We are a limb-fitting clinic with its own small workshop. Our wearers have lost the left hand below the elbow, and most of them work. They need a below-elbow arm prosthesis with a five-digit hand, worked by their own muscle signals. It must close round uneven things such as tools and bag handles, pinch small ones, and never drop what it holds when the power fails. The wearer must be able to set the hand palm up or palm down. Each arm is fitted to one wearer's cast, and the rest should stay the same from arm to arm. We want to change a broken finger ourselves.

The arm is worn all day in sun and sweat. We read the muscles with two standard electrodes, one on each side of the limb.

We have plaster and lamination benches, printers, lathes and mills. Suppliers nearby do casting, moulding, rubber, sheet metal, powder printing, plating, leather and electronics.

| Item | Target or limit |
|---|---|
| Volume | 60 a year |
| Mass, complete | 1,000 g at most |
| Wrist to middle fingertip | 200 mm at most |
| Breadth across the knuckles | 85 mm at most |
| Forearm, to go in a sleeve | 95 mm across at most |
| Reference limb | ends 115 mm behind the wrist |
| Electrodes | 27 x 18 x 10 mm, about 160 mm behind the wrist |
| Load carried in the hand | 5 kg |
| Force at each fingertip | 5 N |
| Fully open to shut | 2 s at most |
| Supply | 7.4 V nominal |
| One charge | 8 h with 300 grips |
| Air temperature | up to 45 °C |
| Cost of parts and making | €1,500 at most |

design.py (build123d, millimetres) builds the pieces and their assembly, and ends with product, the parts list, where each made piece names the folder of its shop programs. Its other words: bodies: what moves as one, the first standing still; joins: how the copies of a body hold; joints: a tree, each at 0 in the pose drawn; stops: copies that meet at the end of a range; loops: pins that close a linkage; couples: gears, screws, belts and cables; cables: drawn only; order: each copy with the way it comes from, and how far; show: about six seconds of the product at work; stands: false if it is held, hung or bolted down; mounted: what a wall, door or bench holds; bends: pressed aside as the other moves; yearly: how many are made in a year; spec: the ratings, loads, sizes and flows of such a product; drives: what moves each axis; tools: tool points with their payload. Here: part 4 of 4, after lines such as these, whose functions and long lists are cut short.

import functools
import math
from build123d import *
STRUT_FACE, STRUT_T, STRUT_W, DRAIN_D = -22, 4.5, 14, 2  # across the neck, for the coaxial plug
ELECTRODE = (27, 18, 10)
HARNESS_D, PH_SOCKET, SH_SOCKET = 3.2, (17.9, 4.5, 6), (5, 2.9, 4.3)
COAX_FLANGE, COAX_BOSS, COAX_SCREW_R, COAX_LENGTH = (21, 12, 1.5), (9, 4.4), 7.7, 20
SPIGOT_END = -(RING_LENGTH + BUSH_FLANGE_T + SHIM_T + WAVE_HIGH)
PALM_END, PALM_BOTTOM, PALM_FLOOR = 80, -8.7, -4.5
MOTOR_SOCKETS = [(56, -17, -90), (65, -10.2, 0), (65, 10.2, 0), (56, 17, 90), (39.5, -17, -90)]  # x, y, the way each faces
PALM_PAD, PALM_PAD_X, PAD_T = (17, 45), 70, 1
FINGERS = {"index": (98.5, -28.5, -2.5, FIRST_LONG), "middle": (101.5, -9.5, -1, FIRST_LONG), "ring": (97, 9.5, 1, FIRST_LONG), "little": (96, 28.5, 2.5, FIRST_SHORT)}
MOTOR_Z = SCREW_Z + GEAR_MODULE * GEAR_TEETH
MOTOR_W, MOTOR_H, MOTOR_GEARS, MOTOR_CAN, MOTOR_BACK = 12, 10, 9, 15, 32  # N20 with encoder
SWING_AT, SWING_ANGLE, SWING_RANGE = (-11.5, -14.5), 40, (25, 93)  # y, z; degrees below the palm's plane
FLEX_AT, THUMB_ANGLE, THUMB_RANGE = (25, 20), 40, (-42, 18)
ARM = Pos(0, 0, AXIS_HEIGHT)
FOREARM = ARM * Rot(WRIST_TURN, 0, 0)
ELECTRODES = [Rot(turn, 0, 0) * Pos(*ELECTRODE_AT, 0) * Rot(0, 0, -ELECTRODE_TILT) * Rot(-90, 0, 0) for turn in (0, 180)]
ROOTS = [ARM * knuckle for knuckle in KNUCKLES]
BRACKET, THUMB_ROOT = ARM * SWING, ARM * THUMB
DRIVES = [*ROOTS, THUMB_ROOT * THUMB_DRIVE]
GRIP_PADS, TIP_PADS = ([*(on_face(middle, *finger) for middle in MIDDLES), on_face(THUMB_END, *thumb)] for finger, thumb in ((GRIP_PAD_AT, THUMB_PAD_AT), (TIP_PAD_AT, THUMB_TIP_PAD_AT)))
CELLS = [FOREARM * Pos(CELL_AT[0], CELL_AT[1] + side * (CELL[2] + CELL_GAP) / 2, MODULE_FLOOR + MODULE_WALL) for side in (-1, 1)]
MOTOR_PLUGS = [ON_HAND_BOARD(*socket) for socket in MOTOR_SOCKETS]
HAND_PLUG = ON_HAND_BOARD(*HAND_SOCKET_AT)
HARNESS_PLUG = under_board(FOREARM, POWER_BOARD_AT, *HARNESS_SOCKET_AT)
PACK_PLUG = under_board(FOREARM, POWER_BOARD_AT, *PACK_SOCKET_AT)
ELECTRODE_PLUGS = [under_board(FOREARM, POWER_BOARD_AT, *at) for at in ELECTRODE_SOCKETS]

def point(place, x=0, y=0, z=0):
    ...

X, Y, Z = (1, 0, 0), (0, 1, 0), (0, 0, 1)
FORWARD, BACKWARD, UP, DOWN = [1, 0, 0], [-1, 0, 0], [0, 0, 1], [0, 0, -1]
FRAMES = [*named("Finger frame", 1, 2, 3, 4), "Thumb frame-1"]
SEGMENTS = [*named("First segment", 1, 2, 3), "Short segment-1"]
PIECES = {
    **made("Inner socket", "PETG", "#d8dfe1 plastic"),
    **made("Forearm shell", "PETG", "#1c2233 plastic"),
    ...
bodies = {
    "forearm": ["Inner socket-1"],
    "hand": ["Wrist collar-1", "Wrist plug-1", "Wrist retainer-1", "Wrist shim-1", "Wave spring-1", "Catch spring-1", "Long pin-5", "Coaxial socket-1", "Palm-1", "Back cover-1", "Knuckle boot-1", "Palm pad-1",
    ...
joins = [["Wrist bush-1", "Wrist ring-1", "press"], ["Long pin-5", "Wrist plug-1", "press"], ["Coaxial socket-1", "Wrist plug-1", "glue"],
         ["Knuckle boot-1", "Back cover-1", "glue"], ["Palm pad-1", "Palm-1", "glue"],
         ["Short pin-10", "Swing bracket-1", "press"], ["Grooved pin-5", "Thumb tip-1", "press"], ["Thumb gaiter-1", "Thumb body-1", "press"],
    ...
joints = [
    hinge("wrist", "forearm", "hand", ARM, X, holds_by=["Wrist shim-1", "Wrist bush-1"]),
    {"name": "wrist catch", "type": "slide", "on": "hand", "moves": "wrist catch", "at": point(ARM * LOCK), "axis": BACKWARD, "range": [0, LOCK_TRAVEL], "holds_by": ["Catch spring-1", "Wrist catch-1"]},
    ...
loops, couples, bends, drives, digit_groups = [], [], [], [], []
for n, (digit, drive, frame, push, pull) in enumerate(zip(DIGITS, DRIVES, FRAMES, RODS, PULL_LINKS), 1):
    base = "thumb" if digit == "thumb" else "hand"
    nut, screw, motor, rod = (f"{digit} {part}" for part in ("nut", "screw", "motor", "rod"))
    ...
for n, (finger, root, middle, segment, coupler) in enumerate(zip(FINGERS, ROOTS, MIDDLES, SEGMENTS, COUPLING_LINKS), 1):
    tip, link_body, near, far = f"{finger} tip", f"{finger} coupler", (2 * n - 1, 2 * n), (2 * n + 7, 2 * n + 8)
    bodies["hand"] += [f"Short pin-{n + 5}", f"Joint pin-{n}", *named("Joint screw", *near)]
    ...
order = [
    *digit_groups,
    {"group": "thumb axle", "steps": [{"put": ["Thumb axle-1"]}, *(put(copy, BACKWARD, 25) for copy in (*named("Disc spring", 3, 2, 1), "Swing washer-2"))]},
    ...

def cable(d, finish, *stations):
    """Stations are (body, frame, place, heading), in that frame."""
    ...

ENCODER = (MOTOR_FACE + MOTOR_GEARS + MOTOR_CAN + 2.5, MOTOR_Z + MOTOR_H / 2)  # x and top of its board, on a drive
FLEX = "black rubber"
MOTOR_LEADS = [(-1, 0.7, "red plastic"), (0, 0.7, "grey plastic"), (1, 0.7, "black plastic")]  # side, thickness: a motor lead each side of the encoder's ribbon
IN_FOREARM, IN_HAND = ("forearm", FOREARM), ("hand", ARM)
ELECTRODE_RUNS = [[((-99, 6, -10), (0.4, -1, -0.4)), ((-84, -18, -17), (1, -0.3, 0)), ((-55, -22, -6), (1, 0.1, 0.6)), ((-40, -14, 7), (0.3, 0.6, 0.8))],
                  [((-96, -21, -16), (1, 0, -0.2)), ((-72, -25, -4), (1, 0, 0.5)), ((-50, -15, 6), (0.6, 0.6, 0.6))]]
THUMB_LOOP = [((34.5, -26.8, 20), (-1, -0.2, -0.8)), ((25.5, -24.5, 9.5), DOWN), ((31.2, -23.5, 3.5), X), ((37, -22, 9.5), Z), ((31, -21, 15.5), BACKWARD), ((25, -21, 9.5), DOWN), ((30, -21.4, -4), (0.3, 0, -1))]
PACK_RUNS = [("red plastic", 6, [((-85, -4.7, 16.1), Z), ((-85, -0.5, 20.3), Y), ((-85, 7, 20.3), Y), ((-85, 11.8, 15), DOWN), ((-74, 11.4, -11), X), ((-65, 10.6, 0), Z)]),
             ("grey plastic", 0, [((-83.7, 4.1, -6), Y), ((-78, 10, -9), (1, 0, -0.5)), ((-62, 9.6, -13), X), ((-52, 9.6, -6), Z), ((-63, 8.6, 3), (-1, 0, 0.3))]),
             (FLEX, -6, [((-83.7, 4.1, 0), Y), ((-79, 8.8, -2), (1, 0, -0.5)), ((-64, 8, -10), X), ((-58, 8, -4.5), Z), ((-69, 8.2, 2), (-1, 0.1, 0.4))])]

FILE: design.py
cables = [
    *(cable(d, colour, ("hand", plug, (4.15, 2.5 * side, 1.45), X), *(("hand", root, (x, 2.5 * side, 11.2), X) for x in (-33, ENCODER[0] - 3.4) if turn),
            ("hand", root, (ENCODER[0], 2.5 * side, ENCODER[1]), DOWN))
      for plug, root, (*_, turn) in zip(MOTOR_PLUGS, ROOTS, MOTOR_SOCKETS) for side, d, colour in MOTOR_LEADS),
    cable(1.6, FLEX, ("hand", MOTOR_PLUGS[4], (4.15, 0, 1.45), X), *((*IN_HAND, at, heading) for at, heading in THUMB_LOOP), (*IN_HAND, (30, -21.4, PALM_BOTTOM), (-0.3, 0, -1)),
          ("thumb base", BRACKET, (25, 7.6, 11), (-0.15, 0, 1)), ("thumb", THUMB_ROOT, (4, 8.2, -4.5), (1, 0.1, 0)), ("thumb", DRIVES[4], (ENCODER[0], -MOTOR_W / 2, MOTOR_Z), (-0.75, 0.65, 0))),
    cable(1.2, FLEX, (*IN_HAND, (SPIGOT_END + COAX_LENGTH, 0, 0), X), (*IN_HAND, (19, 0, 0), X), (*IN_HAND, (24.2, 0, 5.2), Z), (*IN_HAND, (24.2, 0, 17.8), Z),
          ("hand", HAND_PLUG, (6.3, 0, 1), BACKWARD), ("hand", HAND_PLUG, (5, 0, 1), BACKWARD)),
    cable(HARNESS_D, FLEX, (*IN_FOREARM, (STRUT_FACE - COAX_BOSS[1] / 2, -COAX_BOSS[0] / 2, 0), (0, -1, 0)), (*IN_FOREARM, (-35.5, -16.5, -4), (-1, 0, -0.5)),
          (*IN_FOREARM, (-60, -14.5, -19), BACKWARD), (*IN_FOREARM, (-75, -13, -3), (0, 0.1, 1)), ("forearm", HARNESS_PLUG, (0, 0, 8), DOWN)),
    *(cable(1.5, FLEX, ("forearm", FOREARM * place, (ELECTRODE[0] / 2 - 0.2, 0, 9), X), ("forearm", FOREARM * place, (23, 0, 9), X), (*IN_FOREARM, (-116, side * 23, 1), (1, -side * 0.4, -0.1)),
            *((*IN_FOREARM, at, heading) for at, heading in run), ("forearm", plug, (0, 0, 6.3), DOWN))
      for place, plug, side, run in zip(ELECTRODES, ELECTRODE_PLUGS, (1, -1), ELECTRODE_RUNS)),
    *(cable(1.2, colour, *((*IN_FOREARM, at, heading) for at, heading in run), ("forearm", PACK_PLUG, (along, 0, 8), DOWN)) for colour, along, run in PACK_RUNS),
    cable(1.2, "red plastic", ("forearm", CELLS[0], (-23.5, 1.8, 27), Y), ("forearm", CELLS[1], (-23.5, -1.8, 27), Y)),
]

product = {
    "name": "Below-elbow myoelectric prosthesis with a five-motor hand",
    "yearly": 60,
    "pieces": PIECES,
    "bodies": bodies,
    "joins": joins,
    "joints": joints,
    "stops": [*({"joint": "thumb swing", "at": limit - SWING_ANGLE, "between": ["Swing bracket-1", f"Swing stop-{n}"]} for n, limit in enumerate(SWING_RANGE, 1)),
              *({"joint": finger, "at": 0, "between": [segment, frame]} for finger, segment, frame in zip(FINGERS, SEGMENTS, FRAMES)),
              {"joint": "thumb", "at": THUMB_RANGE[0], "between": ["Thumb nut-1", "Nut stop-1"]}],
    "loops": loops,
    "couples": couples,
    "bends": bends + [["Thumb gaiter-1", other] for other in ("Swing bracket-1", "Palm-1")],
    "drives": drives,
    "tools": [{"on": "Palm-1", "at": point(ARM, PALM_PAD_X, 0, PALM_BOTTOM), "payload_kg": 5},
              *({"on": f"Grip pad-{n}", "at": point(place, z=PAD_T), "payload_kg": 0.5} for n, place in enumerate(GRIP_PADS, 1))],
    # Rails. Pack: two cells in series, 7.4 V, each with a protection board that cuts at 6 A; three wires a pole, the centre tap and a thermistor's two go to the power board in a nine-way plug.
    # Charge: 5 V 1 A from the charge socket to a BQ25887, which charges at 0.5 A to 4.2 V a cell, balances, watches the thermistor and shuts out a wrong adapter.
    # Switched, 7.4 V 5 A: a 5 A fuse and a MOSFET under the main switch, which the charge plug opens; by the harness (3 + 3 cores of 2 A, 2 signals), the coaxial wrist
    # plug and six wires (2 + 2 of 3 A, 2 signals) to the hand board. 3.3 V 0.15 A: its regulator, for controller and encoders.
    # Index, middle, ring, little and thumb motor: a MOSFET bridge each, which its own comparator holds to 1 A whatever the controller does, and whose current goes to an analogue input;
    # a six-way plug (J1 to J5) takes the motor's two leads and its encoder's supply and two phases.
    # Electrodes: switched rail through 680 ohms (12 mA into a short) and one signal each, by three cores to the power board and on through the harness.
    # The hand's six plugs go in on top of its board once that is screwed down. The pack's leads let the power board lift 25, and the loops beside the tub let the
    # module stand 30 above its seat, with its eave clear of the shell, while its three plugs go in.
    # The thumb's sleeved lead is bonded to the fork's cheek and slides in the palm's slot; swinging and opening draw 12 out of a loop of 38 in the palm.
    # The main switch cuts all drives, and the screws then hold the grip. At 6.6 V the controller stops closing and only opens, so the pack is never too flat to let go.
    "cables": cables,
    "order": order,
    "show": [{"move": {"thumb swing": 52, "thumb": -30, "wrist": -50}, "seconds": 1},
             {"move": {"index": 44, "middle": 44, "ring": 72, "little": 70, "thumb": 12, "thumb swing": 52}, "seconds": 1.2},
             {"move": {"wrist": 110}, "seconds": 1},
             {"move": {"index": 0, "middle": 0, "ring": 0, "little": 0, "thumb": -25, "thumb swing": 0}, "seconds": 1.2},
             {"move": {"index": 78, "middle": 78, "ring": 78, "little": 72}, "seconds": 1.3},
             {"move": {"index": 0, "middle": 0, "ring": 0, "little": 0, "thumb": 0, "thumb swing": 0, "wrist": 0}, "seconds": 1.3}],
    "stands": False,
    "mounted": ["Inner socket-1"],
    "spec": {"grams": 900, "volts": 7.4},
}
